Hand-over after the visit to the housewares chain, kitchen buying team.

They want a hand-crank auger juicer: the user drops in cut fruit, turns a crank, and juice and pulp come out separately. It is for small households that press one glass a day and don't want a motor to store or clean. They plan 100,000 a year and need an ex-works cost of at most EUR 6, complete with its own cup.

**Where it works**
- On smooth stone, glass or laminate worktops. Many are 60 mm thick with flush drawer fronts, so there is no edge to reach under.
- It must stay put without a second hand holding it, on a smooth patch 130 mm across. It may overhang the patch.
- Assembled, it goes on a cupboard shelf 280 mm high and 300 mm deep. Mass at most 650 g, for postage.

**Use**
- About 30 N of hand force on the crank in ordinary use, and 50 N when fruit jams. It must survive 50 N and be easy to free.
- Users lean on the fruit with up to 40 N.
- The crank's handle leaves at least 45 mm above the worktop for the knuckles, all the way round.
- It takes fruit pieces up to 35 mm.
- The cup holds at least 130 ml. No pips or bits over 1.2 mm in it.
- Shoppers complained about wet pulp from some juicers and jamming in others. They want to set the dryness themselves while pressing.
- They also want to see the fruit moving.
- Life: five years at a glass a day, about 100 turns each, so roughly 180,000 turns.

**Cleaning and rules**
- Everything that touches fruit comes apart without tools and is washed by hand at up to 60 °C. Citrus acid is the normal case.
- Food contact to EU 1935/2004 and 10/2011.

**Design reasoning**

## What the hand does to the juicer

The worst case is a 50 N push on the grip. Near the top of its circle it tries to tip the juicer over the edge of its foot. The same 50 N twists the crank, and the fruit pushes back along the auger. The 30 N load repeats 180,000 times, so it decides fatigue.

## Layout choices

| Question | Options | Outcome |
|---|---|---|
| Holding down | Edge clamp; dead weight; suction | The clamp has no edge to grip. Weight on a 130 mm base needs 50 N × 238 / 65 = 183 N, about 19 kg. Suction wins. |
| Auger | Vertical; horizontal | A crank on top of a vertical auger sweeps across the hopper. Horizontal leaves the hopper free and takes 235 mm of the shelf's depth. |
| Drive | 2:1 gears; direct | Gears double the torque but add wheels, a shaft and a housing to pay for and rinse. Direct wins on cost. |
| Pulp outlet | Fixed hole; screw cap | A fixed hole gives one dryness. The cap can be turned while pressing. |
| Cone joint | Thread; bayonet | The juice chute must end up pointing down. A bayonet has a definite stop. |

## Suction without a pump

A rubber pad 117 mm across has a 2.5 mm dish under it, holding about 12.4 ml of air. An eccentric shaft lifts the middle by 2 × 2.2 = 4.4 mm, which adds about 21.8 ml. The pressure falls to 12.4 / 34.2 = 0.36 bar, a vacuum of 0.64 bar. Over an effective 4,950 mm² that pulls with about 317 N. I size the lifter for 360 N, to include rubber and spring.

The pull resists tipping with 317 N × 56.3 mm = 17.8 N m. At the top of the crank's circle the 50 N push, 235.5 mm above the stand's foot, gives 11.8 N m. Some 35° before the top, where it also lifts, it gives up to about a tenth more.

The knob turns 190°, ten degrees past top dead centre, against a stop. The pad's own pull then keeps it locked. Before friction the knob needs at most 360 N × 2.2 mm = 0.8 N m.

## Axis height: knuckles against cup

An 89 mm crank turns 30 N into 2.7 N m. The grip reaches 98 mm from the axis, so 45 mm of knuckle room needs an axis at 143 mm. Cup and chute together need 140.5 mm. A shorter crank would therefore lose torque and hardly lower the juicer. I set the axis at 149 mm.

## Squeezing, and pulp the user can set

The hopper throat is 43 mm wide. The auger's pitch closes from 23 mm at the rear to 9 mm at the strainer's front edge, so the fruit is squeezed where juice can leave. Then the pitch opens to 17 mm, to carry pulp through the narrowing cone. Spiral ribs in the cone stop the pulp turning with the auger.

The strainer has 189 holes of 1.0 mm, 148 mm² in all. The flight passes 0.4 mm from it at the closest, before bearing play, and keeps the holes wiped.

The cap's 9 mm throat closes over the auger's 8 mm tip. Fully in, a 0.5 mm ring of 13 mm² is left; 1⅓ turns out, the whole 64 mm² is open. An O-ring holds the setting over that range. There is no ratchet, so cranking backwards can free a jam.

## Torque into a plastic auger

The crank is 6.35 mm rod with its end flattened to 12.4 × 2.5 mm, cheaper than a milled drive. At 50 N the torque is 4.45 N m. Shear in the blade is 4,450 / (0.291 × 12.4 × 2.54²) = 190 MPa, equivalent to 330 MPa in tension. Annealed 304 would yield, so I specify cold-drawn rod with at least 600 MPa yield.

The blade sits 30 mm deep in an acetal hub. Peak pressure there is 6 × 4,450 / (12.4² × 30) = 5.8 MPa. The hub is a separate piece because the auger must be hollow, with its core drawn from the rear. An ultrasonic weld then closes the hollow against juice.

A nut holds the crank. It seats on the hub's rim, 0.6 mm clear of the barrel, so tightening it doesn't brake the auger.

## Coming apart at the sink

The cone turns 45° on four lugs, one wider so that it fits one way only. I estimate up to 650 N of auger thrust, which shears the lugs at 650 / (57 × 3.4) = 3.4 MPa.

The barrel slides on the stand by a T-rail. A springy arm 2.8 mm thick drops over a 1.5 mm tooth, which bends it to about 1 % strain. Clear copolyester takes that repeatedly; SAN is too brittle, so I use SAN only for the cup.

The rail's feet hold the head down against the crank. Feet 3 mm thick would bear an estimated 29 MPa at every turn with 30 N, against a fatigue limit near 30 MPa. A 50 N jam would make it 29 × 50 / 30 = 48 MPa, about where copolyester yields, and a broken foot lets the head go under the user's hands. So the feet are 4.2 mm thick at the rear and 4.8 mm at the front, in a slot to match. Bending stress falls with the square of the thickness: 29 × (3 / 4.2)² = 15 MPa at every turn, and 15 × 50 / 30 = 25 MPa in a jam.

## Materials and processes at 100,000 a year

| Pieces | Material | Process | What it asks of the shape |
|---|---|---|---|
| Stand | ABS | Injection moulding, three slides | Hollow from below, 2.5 mm general wall |
| Barrel, nose cone, collar | Copolyester | Split moulds with cores; cone moulded over strainer, collar welded on | Tapered bores, collar tracks open to a core |
| Auger, drive hub | Acetal | Moulding, ultrasonic weld | Sloped flanks, hollow root, shear joint 0.12 mm oversize a side |
| Pulp cap, crank nut | PP | Moulding, stripped off the core | Thread engaging only 0.55 mm |
| Grip, pusher, lid | PP | Two-plate moulds | Draft, even walls |
| Cup | SAN | Two-plate mould | Draft |
| Lock knob, plug | ABS | Knob moulded over shaft; plug cemented in | Cored wing |
| Suction pad | NBR | Compression moulding over the lifter | Disc enclosed in rubber |
| Lifter, disc | S355, zinc plated | Blanking, projection weld | Flat pieces |
| Eccentric shaft | C10C, zinc plated | Wire bending | Throw between straight journals |
| Crank | 304, cold-drawn | Wire bending, polishing | 7 mm bend radii |
| Strainer | 304 | Perforating, rolling | Webs of 0.8 mm |
| Return spring | 304 | Coiling | Closed ends |
| Thrust washer | PET | Die cutting | Flat ring |

Bought parts are silicone O-rings 46 × 2 and 17 × 2, a food-grade NBR O-ring 18.5 × 2, a push-on axle cap and a push-on washer for the grip.

## Order of assembly

1. Weld and plate the lifter, cure the pad over it, add the spring and stretch the pad over the stand's foot.
2. Mould the knob on the shaft and cement its plug. Grease the shaft, press the pad's middle in, and pass the shaft through with its throw up. Turn it down and press on the axle cap.
3. Weld the hub into the auger, add washer and O-ring, and slide the auger into the barrel from the front.
4. Weld the collar to the cone, fit the O-rings, twist the cone on and screw on the cap.
5. Thread the nut along the crank, fit grip and retainer, insert the blade and tighten the nut.
6. Slide the barrel on the stand. Add the pusher with its lid, and the cup.

## Check against the brief

| Target | Verdict |
|---|---|
| Patch 130 mm | Met: the pad is 117 mm across; knob, nose and crank overhang it |
| Shelf 280 × 300 mm | Met: 244 mm high with pusher seated, 247 mm if the crank points up; 235 mm deep |
| 650 g | Met: about 540 g |
| Knuckles 45 mm | Met: 51 mm under the grip |
| Fruit 35 mm | Met: 43 mm throat |
| Cup 130 ml | Met: about 155 ml to the brim |
| Bits 1.2 mm | Met: 1.0 mm holes |
| Adjustable dryness | Setting met: 13 to 64 mm² while pressing; how dry the pulp gets is to be tested |
| Visible fruit | Met: clear barrel and cone |
| Stays put at 50 N | To be tested: 17.8 against about 13 N m in tipping by calculation. The push also twists the pad with 50 N × 127 mm = 6.4 N m; its friction on a wet worktop is still to be worked out |
| Survives 50 N; jams freed | To be tested: about 25 MPa in the rail's feet by calculation, against about 48 MPa at yield. Freeing jams to be tested; reversing is possible |
| 40 N push | To be tested |
| 180,000 turns | To be tested: about 15 MPa in the rail's feet by calculation, against a limit near 30 MPa |
| Tool-free, 60 °C wash | Tool-free met; hot washing to be tested, and so is citrus acid, which may attack the acetal: auger and hub need a grade cleared for it |
| Food contact | To be tested |
| EUR 6 | Not costed; direct drive, flattened crank, bent-wire shaft and push-on retainers serve it. Pieces, moulds and assembly have to be priced before release |

Weak spots that stay open:
- The rail's feet are still the fatigue risk, and their 15 MPa is an estimate. Before release, the notch at their 0.5 mm root rounding has to be worked out and the 30 MPa checked against the grade's fatigue curve. First samples need an endurance run.
- The thrust washer eats torque: each 100 N of thrust costs 100 × 0.2 × 15 mm = 0.3 N m. I expect only 1.6 to 2.0 of the 2.7 N m to reach the flight. Whether that presses fruit at 30 N isn't shown yet; if it doesn't, the washer needs a smaller outside radius or a slicker material.
- The knob's wing is only 28.5 mm long, so locking takes a firm grip. If users can't manage it, the wing must grow.
- The rail has some play in its slot.

design.py (build123d, millimetres) builds the pieces and their assembly, and ends with product, the parts list, where each made piece names the folder of its shop programs. Its other words: bodies: what moves as one, the first standing still; joins: how the copies of a body hold; joints: a tree, each at 0 in the pose drawn; after: joints that move first; holds_by: the pair that keeps a setting, or hand, or load; stops: copies that meet at the end of a range; followers: pushed along until they touch; springs: their two ends; order: each copy with the way it comes from, and how far; show: about six seconds of the product at work; comes_out: pulls right out; along: threaded on before the wire is fixed; slings: cloth or cord fast to two bodies; limbs: a latch, tab or flap that bends as part of its piece; yearly: how many are made in a year; spec: the ratings, loads, sizes and flows of such a product; turn: leaves its place by turning; lead: screwed in along its way; aside: pushed off its place meanwhile. Part 1 of 2:

FILE: design.py
"""Hand-crank auger juicer on a suction stand."""
from functools import cache
from math import cos, hypot, pi, radians, sin, tan

from build123d import *

WALL, PLAY, DRAFT = 2.5, 0.2, 0.6
AXIS_Z = 149  # the auger's axis, along x; the pieces on it have their origin on it, over the middle of the base

# Suction pad and lifter
PAD_R, PAD_T, PAD_RIM = 58.5, 2.5, 4.2
PAD_LIP_R = 55.1  # as moulded: 2 % under the stand's flange, over which it is stretched
PAD_BOSS_R, PAD_BOSS_Z = 32, 7  # thick middle round the lifter's disc
DISH_R, DISH_H = 46, 2.5  # the air under this dish lets the vacuum rise with the stroke, to 0.6 bar
LIFTER_R, LIFTER_T, LIFTER_Z = 30, 1.9, 3.8
KEY_HOLE_D, KEY_HOLES, KEY_HOLE_R = 6, 4, 22  # the rubber keys through them
STEM_W, STEM_BAR, STEM_CORNER = 20, 3, 3
WINDOW_W, WINDOW_H, WINDOW_CORNER = 10.4, 10.5, 1
SPRING_D, SPRING_WIRE, SPRING_FREE, SPRING_COILS = 23, 1, 23, 2

# Stand
FLANGE_R, FLANGE_Z = 56.3, 6
SKIRT_R, SKIRT_TOP_R, LEDGE_Z = 54, 53.5, 33
COLUMN_ROWS = [(27, 51.8, 51.8, 2), (152, 39.5, 28.8, 8)]  # z, half length, half width, fullness (2 is round)
COLUMN_TOP, COLUMN_EDGE = 148, 4.5
DECK_Z, SCOOP_X, SCOOP_R, SCOOP_LEAN = 37.5, -2, 57, 7
CUP_X, CUP_Z = -23, 37
KNOB_Z, BOSS_R, BOSS_Y, BOSS_DEEP = 26, 17.5, 54.5, 3
FAR_BOSS_R, FAR_BOSS_Y = 6.5, 55
RIB_Y, RIB_T, RIB_X, RIB_Z = (11.4, 18.2), 2, (-14, 8), 18  # two ribs a side carry the shaft; the inner ones seat the spring
RIB_PAD = (14, 3.6)  # their thick middle round the shaft
GUIDE_WEB = (9, 2.4)  # backs the lifter's stem from the ribs' level to the floor of the rail's slot
RAIL_X, RAIL_Z, RAIL_HALF, RAIL_NECK, RAIL_T = (6.2, 39), 116, 12, 9.8, (4.8, 4.2)  # behind its end plate the rail is a slightly wedged T
LEG_X, FOOT_LEAD = (42, 52), (5, 0.4, 100)  # its legs run out behind the feet; length, drop and radius of a lead-in that spreads the load on each foot
PLATE_ROUND, LEG_ROUND, FOOT_ROUND = 2.5, 1, 0.5  # at the roots of end plate, legs and feet, which carry the crank's load
LATCH_X, LATCH_W, LATCH_T, LATCH_GAP, LATCH_LIFT = (18, 53), 9, 2.8, 1.5, 4.5  # the rail's springy arm; a thumb lifts its end, behind the column, by so many degrees
TOOTH_X, TOOTH_W, TOOTH_H = (37, 42.5), 4.5, 1.5  # a ramp with a square back on the slot's floor, which the arm's eye drops over

# Suction lock
SHAFT_D, THROW, THROW_L, JOG_ANGLE, JOG_R = 5, 2.2, 6, 35, 5
SHAFT_Y, SHAFT_FLAT, EYE_D = (-57, 58.35), 12, 4  # the knob keys through an eye in the flat
LOCK_TURN = 190  # ten degrees past top dead centre
KNOB_R, KNOB_T, KNOB_H = 15.7, 3, 17
WING_L, WING_W, WING_END = 28.5, 14.5, 7.5
KNOB_HUB_R, KNOB_HUB_L, LUG_ANGLES, STOP_ANGLE = 6.8, 9.7, (75, 105), 16
PLUG_R, PLUG_L, PLUG_SEAT = 5.5, 3.4, 2.9  # closes the wing's core hole

# Barrel and hopper
BARREL_X, BARREL_R, BORE_R, REAR_WALL = (-11.8, 55), 24, (21.7, 21.1), 3
SPIGOT_R, GASKET_X, GASKET_R = 24.8, -9.5, 23  # an O-ring 46 x 2 in the spigot's groove seals in the cone
LUG_X, LUG_R = (-7.2, -3.8), 27.4
LUGS = {0: 13, 90: 18, 180: 13, 270: 13}  # angle and width; they share the auger's thrust of up to 650 N, and the wide one keys the cone
FLUTE_R, FLUTE_DEEP = 2, 0.4  # lengthwise grooves that keep the fruit from turning
BEARING_X, BEARING_R, JOURNAL_R, RUN = 61, 14.5, 11, 0.12  # the rear bearing; RUN is the radial play of journals and spigot
SEAL_CORD, SEAL_GROOVE = 2, (2.6, 1.7)  # all O-rings: cord, groove's width, and depth from the bore
SEAL_X, SEAL_R = 56.5, 9.25  # an O-ring 18.5 x 2 in the journal's groove
HOPPER_X, HOPPER_H, HOPPER_R, HOPPER_WALL = 24.5, 78.5, 42, 2.6
HOPPER_FLARE = [(17.5, 0), (24.1, 23, 30), (24.8, 49.5, 62), (40.6, 75.5)]
THROAT_R, THROAT_KNEE = (21.5, 21.85), (52.5, 35)  # the pusher's guide; height and radius of its flare

# Nose cone
COLLAR_X, COLLAR_R, LEDGE_X = (-14, -0.4), 29.3, -12
SEAM_X = -10.8  # the lobed ring is moulded by itself and welded on here, so that its tracks are closed
LOBES, LOBE_R, LOBE_ROUND, OVAL = 8, 31, 12, (6.5, 3)
KEY, KEY_ANGLE = (2, 2.4, 3), 292  # sets the ring on the cone for welding
TWIST, RAMP, MOUTH_R = 45, 1.6, 25.3  # the bayonet's turn, its lead-in, and the bore of its ledges, which clears the O-ring
PIP_R, PIP_H = 2.5, 0.4  # behind each oval a pip clicks into its lug
CONE_R, SHOULDER_X, NECK_X, NECK_R, NOSE_X = 25, -34, -62.5, 11.5, -82.5
CONE_BORE, NOSE_BORE, BELLY = 21.5, 7.3, (-49, 14.8, 900)  # the taper between them is slightly bellied
STAVES, STAVE_X, STAVE_W = 4, (-64.5, -68, -76), 2.2  # ribs in the nose are the tip's bearing and keep the pulp from turning: foot, land and end
CONE_ROOM = [(LEDGE_X, BORE_R[0]), (SHOULDER_X, CONE_BORE), BELLY, (STAVE_X[0], NOSE_BORE), (STAVE_X[2], NOSE_BORE - 0.1), (NOSE_X, NOSE_BORE)]
SPIRALS, SPIRAL_X, SPIRAL_H, SPIRAL_TWIST = 12, (-35, -60), 0.9, 48
SPIRAL_GROOVE = 0.22  # outside, over each rib
CHUTE_X, CHUTE_HALF, CHUTE_DROP, CHUTE_WALL = (-38.5, -18), 20.5, 32, 2
STRAINER_X, STRAINER_T, STRAINER_ARC, SIEVE_X = (-36.5, -16.5), 0.38, 150, (SHOULDER_X, -20)  # moulded into the cone, flush with its bore
HOLE_D, HOLE_PITCH, HOLE_ROWS, HOLE_COLUMNS = 1, 1.8, 7, 27
ANCHOR_D, ANCHORS, ANCHOR_PITCH = 2.5, 4, 4.5  # the cone's wall keys through a row of holes in each margin

# Cap and nut strip off their cores with a ridge that engages 0.55; 500 N on 2.3 turns of it is under 7 MPa, and widens them by 0.03
THREAD_R, THREAD_ROOT, THREAD_PITCH, THREAD_BORE, THREAD_RIDGE = 10, 9.3, 3, 10.02, 9.45  # the bore is that at its floor, and opens with the draft
THREAD_LAND, THREAD_FLANK, THREAD_END = 1, 30, 13  # the inside ridges end at that height
CAP_X, CAP_L, CAP_R, CAP_RIM_R, CAP_HOLE_R, CAP_FLUTES = -88, 22, (12, 13.3), 14.7, 6, 8
OUTLET_R, OUTLET_Z, NOZZLE_L = 4.5, (5, 6), 8.5  # a nozzle in the cap slides in the nose; one turn closes its throat over the auger's tip
GROOVE_X, GROOVE_R, CAP_RING_R, CAP_SEAL_R = -68, 8.8, 8.5, 10.4  # an O-ring 17 x 2 on the nose seals the cap and keeps its setting over the last turn and a third
NUT_X, NUT_L, NUT_R, NUT_FLUTES = 76, 14.4, 13.5, 8
NUT_HOLE_R, NUT_FLOOR = 4.5, 3.5  # its floor seats on the hub's rim, and its cone keeps the blade in its slot

# Auger and drive hub
AUGER_X, ROOT_R, TIP_R, SOCKET_R, TIP_CORE = (-80, 48.5), 14, 4, 11.3, 1.8
ROOT = [(AUGER_X[1], ROOT_R), (-37, ROOT_R), (-59, TIP_R), (AUGER_X[0], TIP_R)]
FLIGHT = [(44.5, 20.7), (-31.5, 21.1), (-35, 19.1), (-62, 7.1)]  # its crest wipes the sieve and follows the cone's ribs
FLIGHT_TURNS, FLIGHT_PITCH = (5, 2), (23, 9, 17)  # the pitch closes to squeeze over the sieve, then opens to carry the pulp out
CREST, FLANK = 1, 17  # land and least flank angle of the shearing edge
SOCKET_L, WELD_L, WELD_MELT = 10, 3, 0.12  # the unbroken shear joints of hub and collar are this much too large a side, which melts
HUB_END, WASHER_T, WASHER_R = 71, 1, (11.2, 19)
HUB_RIM_R = 7.4  # inside of a rim round the slot's mouth, which stops the nut clear of the barrel

# Crank, of cold-drawn rod with a yield of 600 MPa or more, and grip
ROD_D, CRANK_R, CRANK_X, CRANK_BEND, CRANK_BEND_R = 6.35, 89, 88, 80, 7
BLADE_L, BLADE_PLAY = 30, (1.7, 0.15)  # flattened end, and its play at the bottom of the hub's slot
SLOT_ROUND, SLOT_DRAFT, SLOT_WEB = 1.1, 0.25, 3  # the slot opens about as much as the blade twists, so that its whole length bears
GRIP_X, GRIP_L, GRIP_SECTIONS = 107.5, 39.5, [(11.5, 3.5), (15.8, 5)]  # across flats, corner radius
GRIP_MOUTH = (4.2, 3.5)  # radius and depth; it keeps the bore off the crank's bend, which its rim meets as a shoulder
RETAINER_R, RETAINER_T, RETAINER_DEEP = 5.7, 0.25, 7  # push-on washer 11.4 x 0.25 for a 1/4 inch rod

# Pusher and cup
PUSHER_Z, PUSHER_H, PUSHER_WALL, PUSHER_RIM = 189, 61, 1.8, 40.4
PUSHER_FLARE = [(21.3, 0, 1.5), (21.5, 22, 35), (39, 59)]
PUSHER_STROKE = 13  # until its flare seats in the hopper
LID_R, LID_DOME, LID_SKIRT = 42.4, 5, 3.8
LID_BEAD = 0.5  # snaps under the pusher's rim
CUP_H, CUP_RIM_R, CUP_WALL = 71.5, 31.8, 1.6
CUP_SIDE = [(24, 0, 4), (29.6, 42, 300), (30.5, 69.5)]

# Push-on axle cap for a 5 mm axle, which stands out 2.8 to 3.5
AXLE_CAP_D, AXLE_CAP_H, AXLE_CAP_T, AXLE_CAP_SPRING = 11.5, 4.6, 0.3, 0.2

FLAT_W, FLAT_T, FLAT_RUN = 1.96, 0.4, 1.2  # a hammered end's width, thickness and run-out, in rod diameters
REAR_X = BARREL_X[1] - REAR_WALL
BLADE_X, HUB_RIM_X = HUB_END - BLADE_L, NUT_X - NUT_FLOOR
TRACK_X, TRACK_R = LUG_X[0] - PLAY, LUG_R + PLAY
WINDOW_TOP = KNOB_Z - THROW + SHAFT_D / 2
RETAINER_X = GRIP_X + GRIP_L - RETAINER_DEEP + PLAY
ROD_END = RETAINER_X + 4
SLOPE = tan(radians(DRAFT))
UP, RADIAL = (Align.CENTER, Align.CENTER, Align.MIN), (Align.MIN, Align.CENTER)


def outline(*corners):
    """A face within corners (u, v) or (u, v, radius)."""
    with BuildSketch() as sketch:
        Polygon(*[c[:2] for c in corners], align=None)
        for c in corners:
            if len(c) > 2:
                fillet(sketch.vertices().sort_by_distance((*c[:2], 0))[0], c[2])
    return sketch.sketch


def turned(*corners, axis=Axis.Z):
    """A body of revolution: corners (r, z) about Z, or (x, r) about X."""
    with BuildPart() as body:
        with BuildSketch(Plane.XZ):
            add(outline(*corners))
        revolve(axis=axis)
    return body.part


def moved_by(corners, dr):
    return [(c[0] + dr, *c[1:]) for c in corners]


def radius_at(rows, x):
    """The radius at x of a profile whose rows (x, r) run toward the nose."""
    (x0, r0, *_), (x1, r1, *_) = next(pair for pair in zip(rows, rows[1:]) if x >= pair[1][0])
    return r0 + (r1 - r0) * (x - x0) / (x1 - x0)


def both_sides(side):
    return outline(*side, *[(-c[0], *c[1:]) for c in side[::-1]])


def groove(x, r, bottom):
    """Corners (x, r) of an O-ring's groove, from front to rear."""
    front, back = x - SEAL_GROOVE[0] / 2, x + SEAL_GROOVE[0] / 2
    return [(front, r), (front, bottom, 0.3), (back, bottom, 0.3), (back, r)]


def sector(r0, r1, a0, a1):
    """The part of a ring between two angles."""
    with BuildSketch() as sketch:
        Circle(r1)
        Circle(r0, mode=Mode.SUBTRACT)
        Polygon((0, 0), *[Vector(4 * r1, 0).rotate(Axis.Z, a) for a in (a0, (a0 + a1) / 2, a1)], align=None, mode=Mode.INTERSECT)
    return sketch.sketch


def thread(root, crest, phase, start, end):
    """A right-hand ridge about Z from radius root to radius crest, between two heights; it crosses +X at the height phase."""
    foot, land = root + (0.2 if root > crest else -0.2), THREAD_LAND / 2
    half = land + abs(crest - foot) * tan(radians(THREAD_FLANK))
    with BuildPart() as ridge:
        with BuildLine() as path:
            Helix(THREAD_PITCH, end - start, root, center=(0, 0, start))
        with BuildSketch(Plane.XZ):
            add(outline((foot, start - half), (crest - 0.02, start - land), (crest + 0.02, start + land), (foot, start + half)))
        sweep(path=path.line, is_frenet=True)
    return ridge.part.rotate(Axis.Z, 360 * (start - phase) / THREAD_PITCH)


def hammered(d, length):
    """A rod's flattened end and its run-out, along Z from 0, wide along X."""
    with BuildPart() as end:
        with BuildSketch(Plane.XY.offset(length)):
            Rectangle(FLAT_W * d, FLAT_T * d)
        with BuildSketch(Plane.XY.offset(length + FLAT_RUN * d)):
            Circle(d / 2)
        loft()
        Box(FLAT_W * d, FLAT_T * d, length, align=UP)
    return end.part


def column(inset):
    """The stand above its ledge: round below, square above, scooped out for the cup, with the barrel's cradle."""
    rims = []
    for z, a, b, n in COLUMN_ROWS:
        ways = [(cos(k * pi / 24), sin(k * pi / 24)) for k in range(48)]
        points = [Vector((a - inset) * c, (b - inset) * s) / (abs(c) ** n + abs(s) ** n) ** (1 / n) + Vector(0, 0, z) for c, s in ways]
        rims.append(Wire([Edge.make_spline(points, periodic=True, parameters=list(range(49)))]))
    top, corner = COLUMN_ROWS[1][0] + 5, SCOOP_X + inset * 0.9
    with BuildPart() as body:
        add(Solid.make_loft(rims, ruled=True))
        with BuildSketch(Plane.XZ):
            add(outline((-70, DECK_Z - inset), (corner, DECK_Z - inset, SCOOP_R + inset), (corner + (top - DECK_Z + inset) * tan(radians(SCOOP_LEAN)), top), (-70, top)))
        extrude(amount=70, both=True, mode=Mode.SUBTRACT)
        fillet(body.edges().filter_by(lambda e: e.center().X < 20 and DECK_Z - 5 < e.center().Z < COLUMN_TOP and e.bounding_box().size.Z > 0.1), COLUMN_EDGE - inset)
        split(bisect_by=Plane.XY.offset(COLUMN_TOP - 1.6 * inset), keep=Keep.BOTTOM)
        with Locations((CUP_X, 0, CUP_Z)):
            room = 1 + inset
            add(turned((0, -inset), (CUP_SIDE[0][0] + room, -inset, 4 + inset), (CUP_SIDE[1][0] + room, *CUP_SIDE[1][1:]), (CUP_RIM_R + room + 1.6, 115), (0, 115)), mode=Mode.SUBTRACT)
        with Locations((0, 0, AXIS_Z)):
            Cylinder(BARREL_R + PLAY + inset, 120, rotation=(0, 90, 0), mode=Mode.SUBTRACT)
    return body.part


def stand_room():
    """The stand's hollow, with its ribs."""
    with BuildPart() as room:
        add(turned((0, 0), (SKIRT_R - WALL, 0), (SKIRT_TOP_R - WALL, LEDGE_Z - WALL, 0.5), (0, LEDGE_Z - WALL)))
        floor = BOSS_Y - BOSS_DEEP - WALL
        with BuildSketch(Plane.YZ):  # flat behind the knob's boss
            add(outline((-60, KNOB_Z - BOSS_R), (-floor - 0.3, KNOB_Z - BOSS_R), (-floor, LEDGE_Z), (-60, LEDGE_Z)))
        extrude(amount=30, both=True, mode=Mode.SUBTRACT)
        add(column(WALL))
        with BuildSketch(Plane.XY.offset(RAIL_Z - PLAY - 2)):  # walls of the T-slot
            with Locations((RAIL_X[1] - 10, 0)):
                Rectangle(60, 2 * (RAIL_HALF + PLAY + 1.8))
        extrude(amount=25, taper=-1, mode=Mode.SUBTRACT)
        edge, side = STEM_W / 2 + 2 * PLAY, LIFTER_T / 2 + 2 * PLAY  # guides of the lifter's stem: a web behind it and a groove before it
        with BuildSketch(Plane.XY.offset(RIB_Z)):
            with Locations(*[(0, way * y) for y in RIB_Y for way in (-1, 1)]):
                Rectangle(*RIB_PAD)
                with Locations((sum(RIB_X) / 2, 0)):
                    Rectangle(RIB_X[1] - RIB_X[0], RIB_T)
            with Locations((edge, 0)):
                Rectangle(*GUIDE_WEB, align=RADIAL)
        extrude(amount=RAIL_Z - RIB_Z, taper=-DRAFT, mode=Mode.SUBTRACT)
        with BuildSketch(Plane.XY.offset(RIB_Z)):
            with Locations((-edge, 0)):
                Rectangle(2 * RIB_T + 1, 2 * side + 3)
                Rectangle(5, 2 * side, align=RADIAL, mode=Mode.SUBTRACT)
        extrude(amount=CUP_Z - RIB_Z, taper=-DRAFT, mode=Mode.SUBTRACT)
        with BuildSketch(Plane.XY.offset(CUP_Z - 2)):
            Rectangle(edge + 1, RIB_T, align=RADIAL)
        extrude(amount=RAIL_Z - CUP_Z, taper=-DRAFT, mode=Mode.SUBTRACT)
    return room.part


def make_stand():
    with BuildPart() as stand:
        add(turned((0, PAD_T), (FLANGE_R, PAD_T), (FLANGE_R - 0.05, FLANGE_Z, 1), (SKIRT_R, FLANGE_Z + 0.8, 0.8), (SKIRT_TOP_R, LEDGE_Z, 1.2), (0, LEDGE_Z)))
        add(column(0))
        face = Plane.XZ.offset(BOSS_Y).shift_origin((0, -BOSS_Y, KNOB_Z))
        with Locations(face):
            add(turned((0, 0), (BOSS_R - 0.2, 0, 1.2), (BOSS_R + 0.6, -16), (0, -16)))
        with BuildSketch(Plane.XZ.offset(-FAR_BOSS_Y)):
            with Locations((0, KNOB_Z)):
                Circle(FAR_BOSS_R)
        extrude(amount=3)
        add(stand_room(), mode=Mode.SUBTRACT)
        with BuildSketch(face):  # track of the knob's lug between two stops
            add(sector(KNOB_HUB_R + WALL, BOSS_R - WALL, LUG_ANGLES[0] - LOCK_TURN, LUG_ANGLES[1]))
            add(sector(KNOB_HUB_R + WALL, BOSS_R - WALL, LUG_ANGLES[1] + STOP_ANGLE, LUG_ANGLES[0] - LOCK_TURN + 360 - STOP_ANGLE))
        extrude(amount=-BOSS_DEEP, mode=Mode.SUBTRACT)
        for pin in shaft_holes():
            add(pin, mode=Mode.SUBTRACT)
        floor, neck = RAIL_Z, RAIL_NECK + PLAY
        mouth = [(neck + PLAY / 2, AXIS_Z - BARREL_R + 1), (RAIL_HALF + 1, AXIS_Z - 15)]
        for x, t, play in zip(RAIL_X, RAIL_T, (2 * PLAY, PLAY)):  # T-slot for the barrel's rail
            with BuildSketch(Plane.YZ.offset(x)):
                add(both_sides([(RAIL_HALF + play, floor), (RAIL_HALF + play, floor + t + PLAY), (neck, floor + t + PLAY, FOOT_ROUND), *mouth]))
        loft(mode=Mode.SUBTRACT)
        with BuildSketch(Plane.YZ.offset(RAIL_X[1])):  # the legs pass its end wall, which stops the feet
            add(both_sides([(neck - PLAY / 4, floor), *mouth]))
        extrude(amount=LEG_X[1] - RAIL_X[1], mode=Mode.SUBTRACT)
        gutter = floor - 2 * PLAY
        with BuildSketch(Plane.XY.offset(gutter)):  # the latch hangs free over a gutter, which drains the slot through its end wall
            with Locations((LATCH_X[0] - 1, 0)):
                Rectangle(LATCH_X[1] - LATCH_X[0], LATCH_W + 1, align=RADIAL)
        extrude(amount=15, taper=-1, mode=Mode.SUBTRACT)
        with BuildSketch(Plane.XZ):
            add(outline((TOOTH_X[0], gutter), (TOOTH_X[1], gutter), (TOOTH_X[1], floor + TOOTH_H), (TOOTH_X[1] - 1.5, floor + TOOTH_H)))
        extrude(amount=TOOTH_W / 2, both=True)
    return stand.part


def shaft_holes():
    """The stand's holes for the knob's hub and the shaft; those of the near ribs are slots, which the throw passes pointing up."""
    hub, journal = KNOB_HUB_R + 1.5 * PLAY, SHAFT_D / 2 + PLAY
    inner, outer = RIB_Y[0] - RIB_PAD[1], RIB_Y[1] + RIB_PAD[1]
    place = Pos(0, 0, KNOB_Z) * Rot(90, 0, 0)
    with BuildPart() as near:
        add(turned((0, outer), (journal + THROW + 0.5, outer), (hub, 44), (hub + 0.1, 60), (0, 60)))
        with BuildSketch(Plane.XY.offset(inner)):
            SlotCenterPoint((0, THROW / 2), (0, THROW), 2 * journal)
        extrude(amount=outer - inner)
    far = turned((0, -inner), (journal, -inner), (journal, -outer), (journal + PLAY, -44), (journal + PLAY, -60), (0, -60))
    return place * near.part, place * far


def key_holes():
    return [(p.position.X, p.position.Y) for p in PolarLocations(KEY_HOLE_R, KEY_HOLES, 45).local_locations]


def make_lifter_disc():
    with BuildPart() as disc:
        with BuildSketch(Plane.XY.offset(LIFTER_Z)):
            Circle(LIFTER_R)
            with Locations(*key_holes()):
                Circle(KEY_HOLE_D / 2, mode=Mode.SUBTRACT)
        extrude(amount=LIFTER_T)
    return disc.part


def stem_corners():
    foot, top, half = LIFTER_Z + LIFTER_T, WINDOW_TOP + STEM_BAR, STEM_W / 2
    return [(-half, foot), (half, foot), (half, top, STEM_CORNER), (-half, top, STEM_CORNER)]

def make_lifter():
    with BuildPart() as stem:
        with BuildSketch(Plane.XZ):
            add(outline(*stem_corners()))
            with Locations((0, WINDOW_TOP - WINDOW_H / 2)):
                RectangleRounded(WINDOW_W, WINDOW_H, WINDOW_CORNER, mode=Mode.SUBTRACT)
        extrude(amount=LIFTER_T / 2, both=True)
    return stem.part

def pad_body():
    inner = SKIRT_R - WALL - 0.3
    under = [(0, DISH_H), (PAD_BOSS_R + 1, DISH_H, 10), (DISH_R, 0, 10), (PAD_R, 0, 0.5)]
    rim = [(PAD_R, PAD_RIM, 0.8), (PAD_LIP_R, PAD_RIM), (PAD_LIP_R, PAD_T), (inner, PAD_T), (inner, PAD_RIM, 0.5), (inner - 1.5, PAD_RIM, 0.5), (inner - 2.2, PAD_T, 1)]
    return turned(*under, *rim, (DISH_R, PAD_T, 10), (PAD_BOSS_R + 2, DISH_H + PAD_T, 2), (PAD_BOSS_R, PAD_BOSS_Z, 2), (0, PAD_BOSS_Z))


def make_pad():
    with BuildPart() as pad:
        add(pad_body())
        add([make_lifter_disc(), make_lifter()], mode=Mode.SUBTRACT)
    return pad.part


def make_spring():
    with BuildPart() as spring:
        Cylinder(SPRING_D / 2, RIB_Z - PAD_BOSS_Z, align=UP)
        Cylinder(SPRING_D / 2 - SPRING_WIRE, RIB_Z - PAD_BOSS_Z, align=UP, mode=Mode.SUBTRACT)
    return spring.part


def shaft_corners():
    """Corners (y, z) of the shaft's centre line, from the knob's end."""
    inner = THROW_L / 2 + JOG_R * tan(radians(JOG_ANGLE / 2))
    outer = inner + THROW / tan(radians(JOG_ANGLE))
    return [(SHAFT_Y[0], 0), (-outer, 0), (-inner, -THROW), (inner, -THROW), (outer, 0), (SHAFT_Y[1], 0)]


@cache
def make_shaft():
    start = SHAFT_Y[0] + SHAFT_FLAT + FLAT_RUN * SHAFT_D
    with BuildPart() as shaft:
        with BuildLine(Plane.YZ):
            FilletPolyline((start, 0), *shaft_corners()[1:], radius=JOG_R)
        with BuildSketch(Plane.XZ.offset(-start)):
            Circle(SHAFT_D / 2)
        sweep()
        chamfer(shaft.faces().sort_by(Axis.Y)[-1].edges(), 0.5)
        with Locations(Plane((0, SHAFT_Y[0], 0), (1, 0, 0), (0, 1, 0))):
            add(hammered(SHAFT_D, SHAFT_FLAT))
        with Locations((0, SHAFT_Y[0] + SHAFT_FLAT / 2, 0)):
            Hole(EYE_D / 2)
    return shaft.part


def knob_body():
    with BuildPart() as knob:
        add(turned((0, -KNOB_HUB_L), (KNOB_HUB_R - 0.12, -KNOB_HUB_L), (KNOB_HUB_R, 0), (KNOB_R, 0, 0.5), (KNOB_R - 0.1, KNOB_T - 0.6, 1.5), (0, KNOB_T + 0.4)))
        for z, grow in (1, 0.7), (KNOB_H, 0):
            with BuildSketch(Plane.XY.offset(z)) as wing:
                x, y = WING_L / 2 + grow, WING_END / 2 + grow
                with BuildLine():
                    for s in (1, -1):
                        ThreePointArc((s * x, s * y), (0, s * (WING_W / 2 + grow)), (-s * x, s * y))
                        Line((-s * x, s * y), (-s * x, -s * y))
                make_face()
                fillet(wing.vertices(), 1.5)
        loft()
        fillet(knob.faces().sort_by(Axis.Z)[-1].edges(), 0.8)
        with BuildSketch():
            add(sector(KNOB_HUB_R + WALL + 0.4, BOSS_R - WALL - 0.4, *LUG_ANGLES))
        extrude(amount=-BOSS_DEEP + 0.5)
        for z, size in (0, (4.8, 6)), (KNOB_H - WALL, (3.8, 5)):  # cored from behind
            with BuildSketch(Plane.XY.offset(z)):
                with Locations((9.9, 0)):
                    RectangleRounded(*size, 1.2)
        mirror(loft(mode=Mode.SUBTRACT), Plane.YZ, mode=Mode.SUBTRACT)
        with BuildSketch(Plane.XY.offset(-KNOB_HUB_L)):  # cored on both sides of the shaft's flat
            Circle(KNOB_HUB_R - 1.8)
            Rectangle(20, SHAFT_D + 0.6, mode=Mode.SUBTRACT)
        extrude(amount=KNOB_HUB_L + 1, taper=DRAFT, mode=Mode.SUBTRACT)
        floor, seat = -SHAFT_Y[0] - BOSS_Y + 1.6, KNOB_H - PLUG_SEAT
        add(turned((0, floor), (PLUG_R - 0.7, floor, 1), (PLUG_R - 0.5, seat), (PLUG_R + 0.1, seat), (PLUG_R + 0.1, KNOB_H), (0, KNOB_H)), mode=Mode.SUBTRACT)
    return knob.part


def shaft_in_knob():
    return Rot(-90, 0, 0) * Pos(0, BOSS_Y + PLAY, 0) * make_shaft()


def make_knob():
    with BuildPart() as knob:
        add(knob_body())
        add(shaft_in_knob(), mode=Mode.SUBTRACT)
    return knob.part


def make_plug():
    with BuildPart() as plug:
        add(turned((PLUG_R - 1.3, 0), (PLUG_R, 0, 0.4), (PLUG_R, PLUG_L, 0.5), (0, PLUG_L), (0, PLUG_L - 1.6), (PLUG_R - 1.5, PLUG_L - 1.6, 0.5)))
    return plug.part


def push_on_washer(rod, edge, sheet):
    rise, bite = 0.14 * edge, rod / 2 - 0.03
    with BuildPart() as washer:
        add(turned((edge, 0), (edge, sheet), (bite + 1.6, sheet), (bite, rise + sheet), (bite, rise), (bite + 1.6, 0)))
        with PolarLocations(rod / 2 + 0.3, 6):
            Box(1.6, 0.9, 4, mode=Mode.SUBTRACT)
    return washer.part


def make_axle_cap_washer():
    return push_on_washer(SHAFT_D, AXLE_CAP_D / 2 - AXLE_CAP_T, AXLE_CAP_SPRING)


def make_axle_cap_dome():
    r, t = AXLE_CAP_D / 2, AXLE_CAP_T
    return turned((r - t, 0), (r, 0), (r, AXLE_CAP_H, 3), (0, AXLE_CAP_H), (0, AXLE_CAP_H - t), (r - t, AXLE_CAP_H - t, 3 - t))


def make_retainer():
    return push_on_washer(ROD_D, RETAINER_R, RETAINER_T)


def flutes(x0, r0, x1, r1, angles):
    """Round ridges on a bore's core, which leave shallow grooves along it."""
    with BuildPart() as ridges:
        for a in angles:
            for x, r in (x0, r0), (x1, r1):
                with BuildSketch(Plane.YZ.offset(x)):
                    with PolarLocations(r + FLUTE_DEEP - FLUTE_R, 1, a):
                        Circle(FLUTE_R)
            loft()
    return ridges.part


@cache
def barrel_bore():
    journal = JOURNAL_R + RUN
    with BuildPart() as bore:
        add(turned((BARREL_X[0], 0), (BARREL_X[0], BORE_R[0]), (REAR_X, BORE_R[1]), (REAR_X, journal + 0.5), (REAR_X + 1, journal), (BEARING_X, journal), (BEARING_X, 0), axis=Axis.X))
        add(flutes(BARREL_X[0], BORE_R[0], REAR_X - 2, BORE_R[1], (-36, 0, 36, 144, 180, 216)))
    return bore.part


def hopper_room(grow=0):
    """What the hopper holds: a throat that guides the pusher, under a flare."""
    foot, throat, _, mouth = moved_by(HOPPER_FLARE, -HOPPER_WALL)
    side = [foot, (THROAT_R[0], *throat[1:]), (THROAT_R[1], *THROAT_KNEE), (mouth[0] + 1.4, HOPPER_H)]
    return Pos(HOPPER_X, 0, 0) * turned((0, 0), *moved_by(side, grow), (0, HOPPER_H))


def pips(grow=0):
    """The bayonet's two detents, over the middle of the lugs at the sides."""
    with BuildPart() as pip:
        with BuildSketch(Plane.YZ.offset(TRACK_X)):
            with PolarLocations(TRACK_R - PIP_H + PIP_R, 2):
                Circle(PIP_R + grow)
            Circle(TRACK_R + 0.5, mode=Mode.INTERSECT)
        extrude(amount=LUG_X[1] - TRACK_X)
    return pip.part


def latch_eye():
    with BuildPart() as eye:
        with BuildSketch(Plane.XY.offset(RAIL_Z - AXIS_Z + LATCH_T)):
            with Locations((sum(TOOTH_X) / 2, 0)):
                Rectangle(TOOTH_X[1] - TOOTH_X[0] + 2 * PLAY, TOOTH_W + 3 * PLAY)
        extrude(amount=-2 * LATCH_T)
    return eye.part


def rail_roots(barrel, x0, x1):
    """The edges in which the rail meets the tube, with their middle between x0 and x1."""
    on_tube = barrel.edges().filter_by(lambda e: all(abs(hypot(p.Y, p.Z) - BARREL_R) < 0.01 and p.Z < 0 for p in e.positions([0, 0.5, 1])))
    return on_tube.filter_by_position(Axis.X, x0, x1)


def make_barrel():
    low, inner = RAIL_Z - AXIS_Z, LATCH_W + 2 * LATCH_GAP
    seal = groove(GASKET_X, SPIGOT_R, SPIGOT_R + RUN - SEAL_GROOVE[1])
    with BuildPart() as barrel:
        add(turned((BARREL_X[0], 0), (BARREL_X[0], SPIGOT_R, 0.4), *seal, (COLLAR_X[1] - 1, SPIGOT_R), (COLLAR_X[1] + 1, BARREL_R), (BARREL_X[1], BARREL_R, 2),
                   (BARREL_X[1], BEARING_R + 0.2, 1), (BEARING_X, BEARING_R), (BEARING_X, 0), axis=Axis.X))
        with Locations((HOPPER_X, 0, 0)):
            add(turned((0, 0), *HOPPER_FLARE, (HOPPER_R, HOPPER_FLARE[-1][1], 1), (HOPPER_R, HOPPER_H, 1.2), (0, HOPPER_H)))
        with BuildSketch(Plane.YZ.offset(LUG_X[0])) as lugs:
            for angle, width in LUGS.items():
                Rectangle(LOBE_R, width, rotation=angle, align=RADIAL)
            Circle(LUG_R, mode=Mode.INTERSECT)
            fillet(lugs.vertices().filter_by(lambda v: Vector(v).length > SPIGOT_R), 0.8)
        extrude(amount=LUG_X[1] - LUG_X[0])
        add(pips(0.05), mode=Mode.SUBTRACT)
        (front, rear), top, toe = RAIL_X, low + 13, low + RAIL_T[1]
        neck = [(LEG_X[0], low), (LEG_X[1], top), (front, top)]
        foot = [(rear, low), (rear, toe - FOOT_LEAD[1]), (rear - FOOT_LEAD[0], toe + 0.1, FOOT_LEAD[2]), (front, low + RAIL_T[0])]
        plate = [(front + 1.8, low), (front + 1.8, top), (front, top)]
        for corners, half in (neck, RAIL_NECK), (foot, RAIL_HALF), (plate, RAIL_HALF):  # the rail
            with BuildSketch(Plane.XZ):
                add(outline((front, low), *corners))
            extrude(amount=half, both=True, taper=DRAFT)
        fillet(rail_roots(barrel, rear / 2, LEG_X[1]), LEG_ROUND)
        fillet(rail_roots(barrel, front - 1, front + 1.5), PLATE_ROUND)
        fillet(barrel.edges().filter_by(lambda e: abs(abs(e.center().Y) - RAIL_NECK) < 0.01 and abs(e.center().Z - toe) < 0.5), FOOT_ROUND)
        with BuildPart(mode=Mode.SUBTRACT) as core:  # the rail is cored from below, and from behind round the latch
            with BuildSketch(Plane.XY.offset(low)):
                with Locations((RAIL_X[0] + WALL, 0)):
                    Rectangle(LATCH_X[0] - RAIL_X[0] - 2 * WALL, inner, align=RADIAL)
            extrude(amount=12, taper=1)
            with BuildSketch(Plane.YZ.offset(LATCH_X[0])):
                Rectangle(inner, 0.5 - low, align=(Align.CENTER, Align.MAX))
            extrude(amount=LATCH_X[1] - LATCH_X[0], taper=-DRAFT)
            Cylinder(BARREL_R, 120, rotation=(0, 90, 0), mode=Mode.SUBTRACT)
            fillet(core.edges().filter_by(lambda e: e.length > 20 and e.center().Z > -BARREL_R), LEG_ROUND)
        with BuildSketch(Plane.XZ):
            root, tab = LATCH_X
            add(outline((root - 1, low), (tab - 3, low), (tab, low + 0.8), (tab, low + LATCH_T - 0.4, 0.5), (root + 0.8, low + LATCH_T, 1), (root - 1, low + LATCH_T + 2)))
        extrude(amount=LATCH_W / 2, both=True, taper=DRAFT)
        add(latch_eye(), mode=Mode.SUBTRACT)
        add(barrel_bore(), mode=Mode.SUBTRACT)
        add(hopper_room(), mode=Mode.SUBTRACT)
    return barrel.part


def spirals(inner_at, land, foot, high):
    """Ridges that wind round the cone; inner_at(x, share of the way) is that of their narrow inner side."""
    with BuildPart() as ridge:
        for k in range(6):
            x = SPIRAL_X[0] + (SPIRAL_X[1] - SPIRAL_X[0]) * k / 5
            r = inner_at(x, k / 5)
            with BuildSketch(Plane.YZ.offset(x)):
                add(outline((r, -land / 2), (r + high, -foot / 2), (r + high, foot / 2), (r, land / 2)), rotation=-SPIRAL_TWIST * k / 5)
        loft()
    return [ridge.part.rotate(Axis.X, 360 * k / SPIRALS) for k in range(SPIRALS)]


def strainer_blank(thickness=STRAINER_T, x=STRAINER_X):
    with BuildPart() as blank:
        with BuildSketch(Plane.YZ.offset(x[0])):
            add(sector(CONE_BORE, CONE_BORE + thickness, -90 - STRAINER_ARC / 2, -90 + STRAINER_ARC / 2))
        extrude(amount=x[1] - x[0])
    return blank.part


@cache
def cone_bore():
    """The room in the cone, with its spiral ribs, the nose's staves, the strainer's seat and the O-ring's socket."""
    ribs = spirals(lambda x, share: radius_at(CONE_ROOM, x) - SPIRAL_H + (SPIRAL_H + 0.2) * share**3, 0.6, 5.2, 1.3)
    with BuildPart() as staves:
        add(turned((STAVE_X[0] + 0.5, NOSE_BORE + 0.5), (STAVE_X[1], TIP_R + RUN), (STAVE_X[2], TIP_R + RUN), (STAVE_X[2], NOSE_BORE + 0.5), axis=Axis.X))
        with BuildSketch(Plane.YZ.offset(STAVE_X[2])):
            with PolarLocations(NOSE_BORE, STAVES, 45):
                Rectangle(8, STAVE_W + 0.2)
        extrude(amount=15, taper=1, mode=Mode.INTERSECT)
    socket = SPIGOT_R + RUN
    with BuildPart() as bore:
        add(turned((NOSE_X, 0), *CONE_ROOM[::-1], (LEDGE_X, socket), (TRACK_X - 0.9, socket), (TRACK_X, MOUTH_R), (TRACK_X, 0), axis=Axis.X))
        add([*ribs, staves.part, strainer_blank(1, (SHOULDER_X, LEDGE_X))], mode=Mode.SUBTRACT)
        add(flutes(LEDGE_X, BORE_R[0], SHOULDER_X + 1, CONE_BORE, range(0, 181, 36)))
    return bore.part


def chute(inset, taper):
    with BuildPart() as box:
        with BuildSketch(Plane.XY.offset(-CHUTE_DROP)):
            with Locations((sum(CHUTE_X) / 2, 0)):
                RectangleRounded(CHUTE_X[1] - CHUTE_X[0] - 2 * inset, 2 * (CHUTE_HALF - inset), 1.5 - inset / 3)
        extrude(amount=CHUTE_DROP - 8, taper=taper)
    return box.part


def collar_key(play=0):
    key = Box(KEY[0] + play, KEY[1] + 2 * play, KEY[2] + 2 * play, align=(Align.MAX, Align.CENTER, Align.CENTER), mode=Mode.PRIVATE)
    return Rot(KEY_ANGLE, 0, 0) * Pos(TRACK_X, TRACK_R, 0) * key


def ledges():
    """The collar's inner ring: past each way in, a ramp draws the lug behind a ledge, whose end stops it with the chute down."""
    rear, entry = COLLAR_X[1], -LUG_R * sin(radians(TWIST))
    with BuildPart() as ring:
        add(turned((TRACK_X, MOUTH_R), (rear - 1, MOUTH_R), (rear, MOUTH_R + 0.5), (rear, TRACK_R + 0.6), (TRACK_X, TRACK_R + 0.6), axis=Axis.X))
        for angle, width in LUGS.items():
            with BuildSketch(Plane.XZ.rotated((angle, 0, 0))):
                add(outline((TRACK_X, width / 2), (LUG_X[1], width / 2), (LUG_X[1], -width / 2), (LUG_X[1] + RAMP, entry), (TRACK_X, entry)))
            extrude(amount=-LOBE_R, mode=Mode.SUBTRACT)
            with BuildSketch(Plane.YZ.offset(TRACK_X)):
                Rectangle(LOBE_R, width + 3 * PLAY, rotation=angle - TWIST, align=RADIAL)
            extrude(amount=rear - TRACK_X, mode=Mode.SUBTRACT)
    return ring.part


def make_collar():
    with BuildPart() as collar:
        with BuildSketch(Plane.YZ.offset(SEAM_X)) as lobed:
            Circle(COLLAR_R)
            with PolarLocations(LOBE_R - LOBE_ROUND, LOBES):
                Circle(LOBE_ROUND)
            fillet(lobed.vertices().filter_by(lambda v: abs(Vector(v).length - COLLAR_R) < 0.01), 4)
            Circle(TRACK_R, mode=Mode.SUBTRACT)
        extrude(amount=COLLAR_X[1] - SEAM_X)
        add(turned((SEAM_X, COLLAR_R - 0.2), (SEAM_X + 3.5, LOBE_R + 0.5), (SEAM_X, LOBE_R + 0.5), axis=Axis.X), mode=Mode.SUBTRACT)
        add([ledges(), pips(), collar_key()])
        for side in (-1, 1):
            with BuildSketch(Plane((sum(LUG_X) / 2, side * LOBE_R, 0), (0, 0, 1), (0, side, 0))):
                Ellipse(OVAL[0] / 2, OVAL[1] / 2)
            extrude(amount=-0.9, mode=Mode.SUBTRACT)
    return collar.part


@cache
def cone_body():
    spout, taper = chute(CHUTE_WALL, DRAFT), (CONE_R - NECK_R) / (SHOULDER_X - 1 - NECK_X)
    grooves = spirals(lambda x, _: NECK_R + taper * (x - NECK_X) - SPIRAL_GROOVE, 0.9, 2.5, 0.8)
    seal, step = groove(GROOVE_X, THREAD_R, GROOVE_R), TRACK_R + WELD_MELT
    land = seal[0][0] - 1
    nose = [(NOSE_X, THREAD_ROOT), (land, THREAD_ROOT), (land, THREAD_R), *seal, (NECK_X, THREAD_R)]
    flange = [(COLLAR_X[0], CONE_R, 0.5), (COLLAR_X[0] + 0.3, COLLAR_R - 0.2, 2), (SEAM_X, COLLAR_R - 0.2), (SEAM_X, step), (TRACK_X - 1, step), (TRACK_X, TRACK_R - PLAY)]
    with BuildPart() as cone:
        add(turned((NOSE_X, 0), *nose, (NECK_X, NECK_R), (SHOULDER_X - 1, CONE_R, 20), *flange, (TRACK_X, 0), axis=Axis.X))
        add(grooves, mode=Mode.SUBTRACT)
        with Locations(Plane.YZ.offset(NOSE_X)):
            add(thread(THREAD_ROOT, THREAD_R, THREAD_PITCH / 2, 1.2, land - NOSE_X - 1.2))
        add(chute(0, -DRAFT) - spout)
        add(cone_bore(), mode=Mode.SUBTRACT)
        add(spout.split(Plane.YZ.offset(SIEVE_X[0])), mode=Mode.SUBTRACT)
        add(collar_key(0.1), mode=Mode.SUBTRACT)
    return cone.part


def make_cone():
    with BuildPart() as cone:
        add(cone_body())
        add(pierced(anchor_holes()), mode=Mode.SUBTRACT)
    return cone.part


def sieve_holes():
    """Holes (diameter, x, arc length) in staggered columns."""
    first = SIEVE_X[1] - HOLE_PITCH / 2
    return [(HOLE_D, first - (i + j % 2 / 2) * HOLE_PITCH, (j - (HOLE_COLUMNS - 1) / 2) * HOLE_PITCH * cos(pi / 6)) for j in range(HOLE_COLUMNS) for i in range(HOLE_ROWS)]


def anchor_holes():
    arc = radians(STRAINER_ARC / 2) * CONE_BORE - ANCHOR_D
    return [(ANCHOR_D, sum(STRAINER_X) / 2 + (i - (ANCHORS - 1) / 2) * ANCHOR_PITCH, side * arc) for side in (-1, 1) for i in range(ANCHORS)]


def pierced(holes):
    r = CONE_BORE + STRAINER_T / 2
    with BuildPart() as sheet:
        add(strainer_blank())
        add([Rot(s / r * 180 / pi, 0, 0) * Pos(x, 0, -r) * Cylinder(d / 2, 2, mode=Mode.PRIVATE) for d, x, s in holes], mode=Mode.SUBTRACT)
    return sheet.part


def make_strainer():
    return pierced(sieve_holes() + anchor_holes())


def make_washer():
    with BuildPart() as washer:
        with BuildSketch():
            Circle(WASHER_R[1])
            Circle(WASHER_R[0], mode=Mode.SUBTRACT)
        extrude(amount=WASHER_T)
    return washer.part


def make_o_ring(inner):
    with BuildPart() as seal:
        Torus(inner + SEAL_CORD / 2, SEAL_CORD / 2)
    return seal.part


def finger_flutes(count, r0, z0, r1, z1):
    """Round cutters for the flutes of cap and nut; r is the radius of their bottom."""
    with BuildPart() as cutter:
        for r, z in (r0, z0), (r1, z1):
            with BuildSketch(Plane.XY.offset(z)):
                with Locations((r + 3, 0)):
                    Circle(3)
        loft()
    return [cutter.part.rotate(Axis.Z, 360 * (k + 0.5) / count) for k in range(count)]

def make_cap():
    slide = NOSE_BORE - 0.3
    nozzle = [(slide + 0.05, WALL), (slide - 0.05, NOZZLE_L), (slide - 0.6, NOZZLE_L), (OUTLET_R, OUTLET_Z[1]), (OUTLET_R, OUTLET_Z[0]), (CAP_HOLE_R - 0.1, OUTLET_Z[0] - 0.5)]
    with BuildPart() as cap:
        add(turned((CAP_HOLE_R, 0), (CAP_R[0], 0, 1.2), (CAP_R[1], CAP_L - 2), (CAP_RIM_R, CAP_L - 2, 0.6), (CAP_RIM_R, CAP_L), (CAP_SEAL_R + 0.5, CAP_L),
                   (CAP_SEAL_R, CAP_L - 1), (CAP_SEAL_R - 0.1, THREAD_END + 2), (THREAD_BORE + 0.17, THREAD_END + 1), (THREAD_BORE, WALL), *nozzle))
        add(finger_flutes(CAP_FLUTES, CAP_R[0] - 0.45, 0, CAP_R[1] - 0.9, CAP_L - 2), mode=Mode.SUBTRACT)
        add(thread(THREAD_BORE + 0.1, THREAD_RIDGE, NOSE_X - CAP_X, WALL + 1.5, THREAD_END))
    return cap.part


def make_nut():
    end, corner = NUT_X - HUB_END, hypot(FLAT_W, FLAT_T) * ROD_D / 2
    slope = (corner - ROD_D / 2) / (FLAT_RUN * ROD_D)
    seat = [(corner - slope * (end - NUT_FLOOR), NUT_FLOOR), (NUT_HOLE_R, end - (corner - NUT_HOLE_R) / slope)]
    with BuildPart() as nut:
        add(turned((NUT_HOLE_R, 0), (NUT_R - 0.5, 0, 3), (NUT_R, NUT_L), (THREAD_BORE + 0.4, NUT_L), (THREAD_BORE + 0.11, NUT_L - 0.3), (THREAD_BORE, NUT_FLOOR), *seat))
        add(finger_flutes(NUT_FLUTES, NUT_R - 1.5, -1, NUT_R - 1, NUT_L - 3), mode=Mode.SUBTRACT)
        add(thread(THREAD_BORE, THREAD_RIDGE, end - 0.16, end + 0.3, THREAD_END))  # its flank bears as the nut seats
    return nut.part


def flight_section(turn):
    """The left-hand flight so many turns from its rear end; its flanks lean as much as it winds, so that it leaves the mould."""
    (feed, out), (first, least, last) = FLIGHT_TURNS, FLIGHT_PITCH
    before, after = max(feed - turn, 0), max(turn - feed, 0)
    pitch = least + (first - least) * before / feed + (last - least) * after / out
    x = FLIGHT[0][0] - feed * (first + least) / 2 + (before - after) * (pitch + least) / 2
    crest, foot = radius_at(FLIGHT, x), radius_at(ROOT, x - 2) - 0.6
    half = CREST / 2 + (crest - foot) * max(tan(radians(FLANK)), pitch / (2 * pi * radius_at(ROOT, x)))
    corners = [(x - half, 0, foot), (x - CREST / 2, 0, crest), (x + CREST / 2, 0, crest), (x + half, 0, foot)]
    return Wire.make_polygon(corners).rotate(Axis.X, 360 * turn + 90)


def auger_core():
    """The auger's hollow."""
    (rear, _), (shoulder, _), (neck, _), (end, _) = ROOT
    return turned((rear, 0), (rear, SOCKET_R), (shoulder + 1, SOCKET_R - SLOPE * (rear - shoulder)), (neck + 1, TIP_CORE), (end + WALL, TIP_CORE - 0.3, 1), (end + WALL, 0), axis=Axis.X)


def make_auger():
    with BuildPart() as auger:
        add(turned((AUGER_X[1], 0), *ROOT[:-1], (*ROOT[-1], 1), (AUGER_X[0], 0), axis=Axis.X))
        add([Solid.make_loft([flight_section(turn + k / 16) for k in range(17)]) for turn in range(sum(FLIGHT_TURNS))])
        add(auger_core(), mode=Mode.SUBTRACT)
    return auger.part


def make_hub():
    front, flange, back = AUGER_X[1] - SOCKET_L, AUGER_X[1], REAR_X - WASHER_T
    slot_w, slot_t = FLAT_W * ROD_D + BLADE_PLAY[0], FLAT_T * ROD_D + BLADE_PLAY[1]
    weld = [(front, SOCKET_R - 2 * PLAY, 0.5), (flange - WELD_L - 0.5, SOCKET_R - PLAY), (flange - WELD_L, SOCKET_R + WELD_MELT - SLOPE * WELD_L), (flange, SOCKET_R + WELD_MELT)]
    seal = groove(SEAL_X, JOURNAL_R, JOURNAL_R + RUN - SEAL_GROOVE[1])
    with BuildPart() as hub:
        add(turned((front, 0), *weld, (flange, FLIGHT[0][1]), (back, FLIGHT[0][1]), (back, JOURNAL_R), *seal, (BEARING_X, JOURNAL_R, 0.4),
                   (BEARING_X, THREAD_ROOT), (HUB_RIM_X, THREAD_ROOT), (HUB_RIM_X, HUB_RIM_R + 0.1), (HUB_END, HUB_RIM_R), (HUB_END, 0), axis=Axis.X))
        with Locations(Plane((HUB_END, 0, 0), (0, 1, 0), (-1, 0, 0))):
            add(thread(THREAD_ROOT, THREAD_R, THREAD_PITCH / 2, 1.2, HUB_END - BEARING_X - 1.2))
        for x, r, web in (front, SOCKET_R - 2.7, SLOT_WEB - 0.3), (HUB_END - WALL, THREAD_ROOT - 2.1, SLOT_WEB):  # cored on both sides of the slot
            with BuildSketch(Plane.YZ.offset(x)) as pocket:
                Circle(r)
                split(bisect_by=Plane.XZ.offset(slot_t / 2 + web))
                fillet(pocket.vertices(), 0.8)
        mirror(loft(mode=Mode.SUBTRACT), Plane.XY, mode=Mode.SUBTRACT)
        with BuildSketch(Plane.YZ.offset(BLADE_X)):
            RectangleRounded(slot_w, slot_t, SLOT_ROUND)
        extrude(amount=BLADE_L, taper=-SLOT_DRAFT, mode=Mode.SUBTRACT)
    return hub.part


def crank_corners():
    """Corners (x, z) of the crank's centre line, from the blade's end."""
    return [(BLADE_X, 0), (CRANK_X, 0), (CRANK_X + CRANK_R / tan(radians(CRANK_BEND)), -CRANK_R), (ROD_END, -CRANK_R)]


def make_crank():
    start = HUB_END + FLAT_RUN * ROD_D
    with BuildPart() as crank:
        with BuildLine(Plane.XZ):
            FilletPolyline((start, 0), *crank_corners()[1:], radius=CRANK_BEND_R)
        with BuildSketch(Plane.YZ.offset(start)):
            Circle(ROD_D / 2)
        sweep()
        chamfer(crank.faces().sort_by(Axis.X)[-1].edges(), 0.3)
        with Locations(Plane.YZ.offset(BLADE_X)):
            add(hammered(ROD_D, BLADE_L))
    return crank.part


def grip_bore():
    r, seat = ROD_D / 2 + 0.12, GRIP_L - RETAINER_DEEP
    return turned((0, 0), (GRIP_MOUTH[0], 0), (GRIP_MOUTH[0] - 0.1, GRIP_MOUTH[1]), (r, GRIP_MOUTH[1]), (r + 0.25, seat), (RETAINER_R + 0.2, seat), (RETAINER_R + 0.3, GRIP_L), (0, GRIP_L))


def make_grip():
    with BuildPart() as grip:
        for z, (flats, corner) in zip((0, GRIP_L), GRIP_SECTIONS):
            with BuildSketch(Plane.XY.offset(z)):
                RectangleRounded(flats, flats, corner, rotation=45)
        loft()
        fillet(grip.edges().group_by(Axis.Z)[0], 0.8)
        add(grip_bore(), mode=Mode.SUBTRACT)
    return grip.part


def make_pusher():
    w, rim = PUSHER_WALL, PUSHER_FLARE[2][1]
    foot, knee, mouth = PUSHER_FLARE
    with BuildPart() as pusher:
        add(turned((0, 0), *PUSHER_FLARE, (PUSHER_RIM, rim), (PUSHER_RIM, PUSHER_H, 0.6), (mouth[0] - w + 0.7, PUSHER_H), (knee[0] - w, knee[1] + 0.4, knee[2] + w), (foot[0] - w, w, 1), (0, w)))
    return pusher.part


def make_lid():
    w, inner, under = PUSHER_WALL, PUSHER_RIM + 0.1, PUSHER_FLARE[2][1] - PUSHER_H
    with BuildPart() as lid:
        with BuildSketch(Plane.XZ) as section:
            with BuildLine():
                crown = TangentArc((0, w + LID_DOME), (LID_R - 0.1, w), tangent=(1, 0))
                ceiling = TangentArc((0, LID_DOME), (inner - 2, 0), tangent=(1, 0))
                Polyline(crown @ 1, (LID_R, -LID_SKIRT), (inner, -LID_SKIRT), (PUSHER_RIM - LID_BEAD, under - 0.7), (PUSHER_RIM - LID_BEAD, under - PLAY), (inner, under - PLAY), (inner, 0), ceiling @ 1)
                Line(crown @ 0, ceiling @ 0)
            make_face()
            fillet(section.vertices().sort_by_distance((LID_R, w, 0))[0], 1)
        revolve(axis=Axis.Z)
    return lid.part


def make_cup():
    w, (foot, belly, lip) = CUP_WALL, CUP_SIDE
    with BuildPart() as cup:
        add(turned((0, 0), *CUP_SIDE, (CUP_RIM_R, lip[1] + 0.5), (CUP_RIM_R, CUP_H, 0.6), (lip[0] - w + 0.05, CUP_H, 1), (belly[0] - w, *belly[1:]), (foot[0] - w + 0.25, 2, foot[2] - w), (0, 2)))
    return cup.part


def across(x, z=AXIS_Z):
    """The place of a round piece whose own axis points to the crank's side."""
    return Plane((x, 0, z), (0, 1, 0), (1, 0, 0)).location


if __name__ == "__main__":
    on_axis = Pos(0, 0, AXIS_Z)
    knob_place = Location((0, -BOSS_Y - PLAY, KNOB_Z), (90, 0, 0))
    far_place = Location((0, FAR_BOSS_Y + PLAY, KNOB_Z), (-90, 0, 0))
    assembly = Compound(children=[
        Pos() * make_stand(),  # Stand-1
        Pos() * make_pad(),  # Suction pad-1
        Pos() * make_lifter_disc(),  # Lifter disc-1
        Pos() * make_lifter(),  # Lifter-1
        Pos(0, 0, PAD_BOSS_Z) * make_spring(),  # Return spring-1
        Pos(0, 0, KNOB_Z) * make_shaft(),  # Eccentric shaft-1
        knob_place * make_knob(),  # Lock knob-1
        knob_place * Pos(0, 0, KNOB_H - PLUG_SEAT) * make_plug(),  # Knob plug-1
        far_place * make_axle_cap_washer(),  # Axle cap washer-1
        far_place * make_axle_cap_dome(),  # Axle cap dome-1
        on_axis * make_barrel(),  # Barrel-1
        on_axis * make_cone(),  # Nose cone-1
        on_axis * make_collar(),  # Locking collar-1
        on_axis * make_strainer(),  # Strainer-1
        across(GASKET_X) * make_o_ring(GASKET_R),  # Gasket-1
        across(GROOVE_X) * make_o_ring(CAP_RING_R),  # Cap ring-1
        across(CAP_X) * make_cap(),  # Pulp cap-1
        across(SEAL_X) * make_o_ring(SEAL_R),  # O-ring-1
        across(REAR_X - WASHER_T) * make_washer(),  # Thrust washer-1
        on_axis * make_auger(),  # Auger-1
        on_axis * make_hub(),  # Drive hub-1
        on_axis * make_crank(),  # Crank-1
        across(NUT_X) * Rot(180, 0, 0) * make_nut(),  # Crank nut-1
        across(GRIP_X, AXIS_Z - CRANK_R) * make_grip(),  # Grip-1
        across(RETAINER_X, AXIS_Z - CRANK_R) * make_retainer(),  # Grip retainer-1
        Pos(HOPPER_X, 0, PUSHER_Z) * make_pusher(),  # Pusher-1
        Pos(HOPPER_X, 0, PUSHER_Z + PUSHER_H) * make_lid(),  # Pusher lid-1
        Pos(CUP_X, 0, CUP_Z) * make_cup(),  # Cup-1
    ])

GREY, GREEN, SMOKE = "#5f6168 plastic", "#d2dc14 plastic", "smoke grey clear"
AXLE_CAP = "push-on axle cap 5 mm, domed, steel"
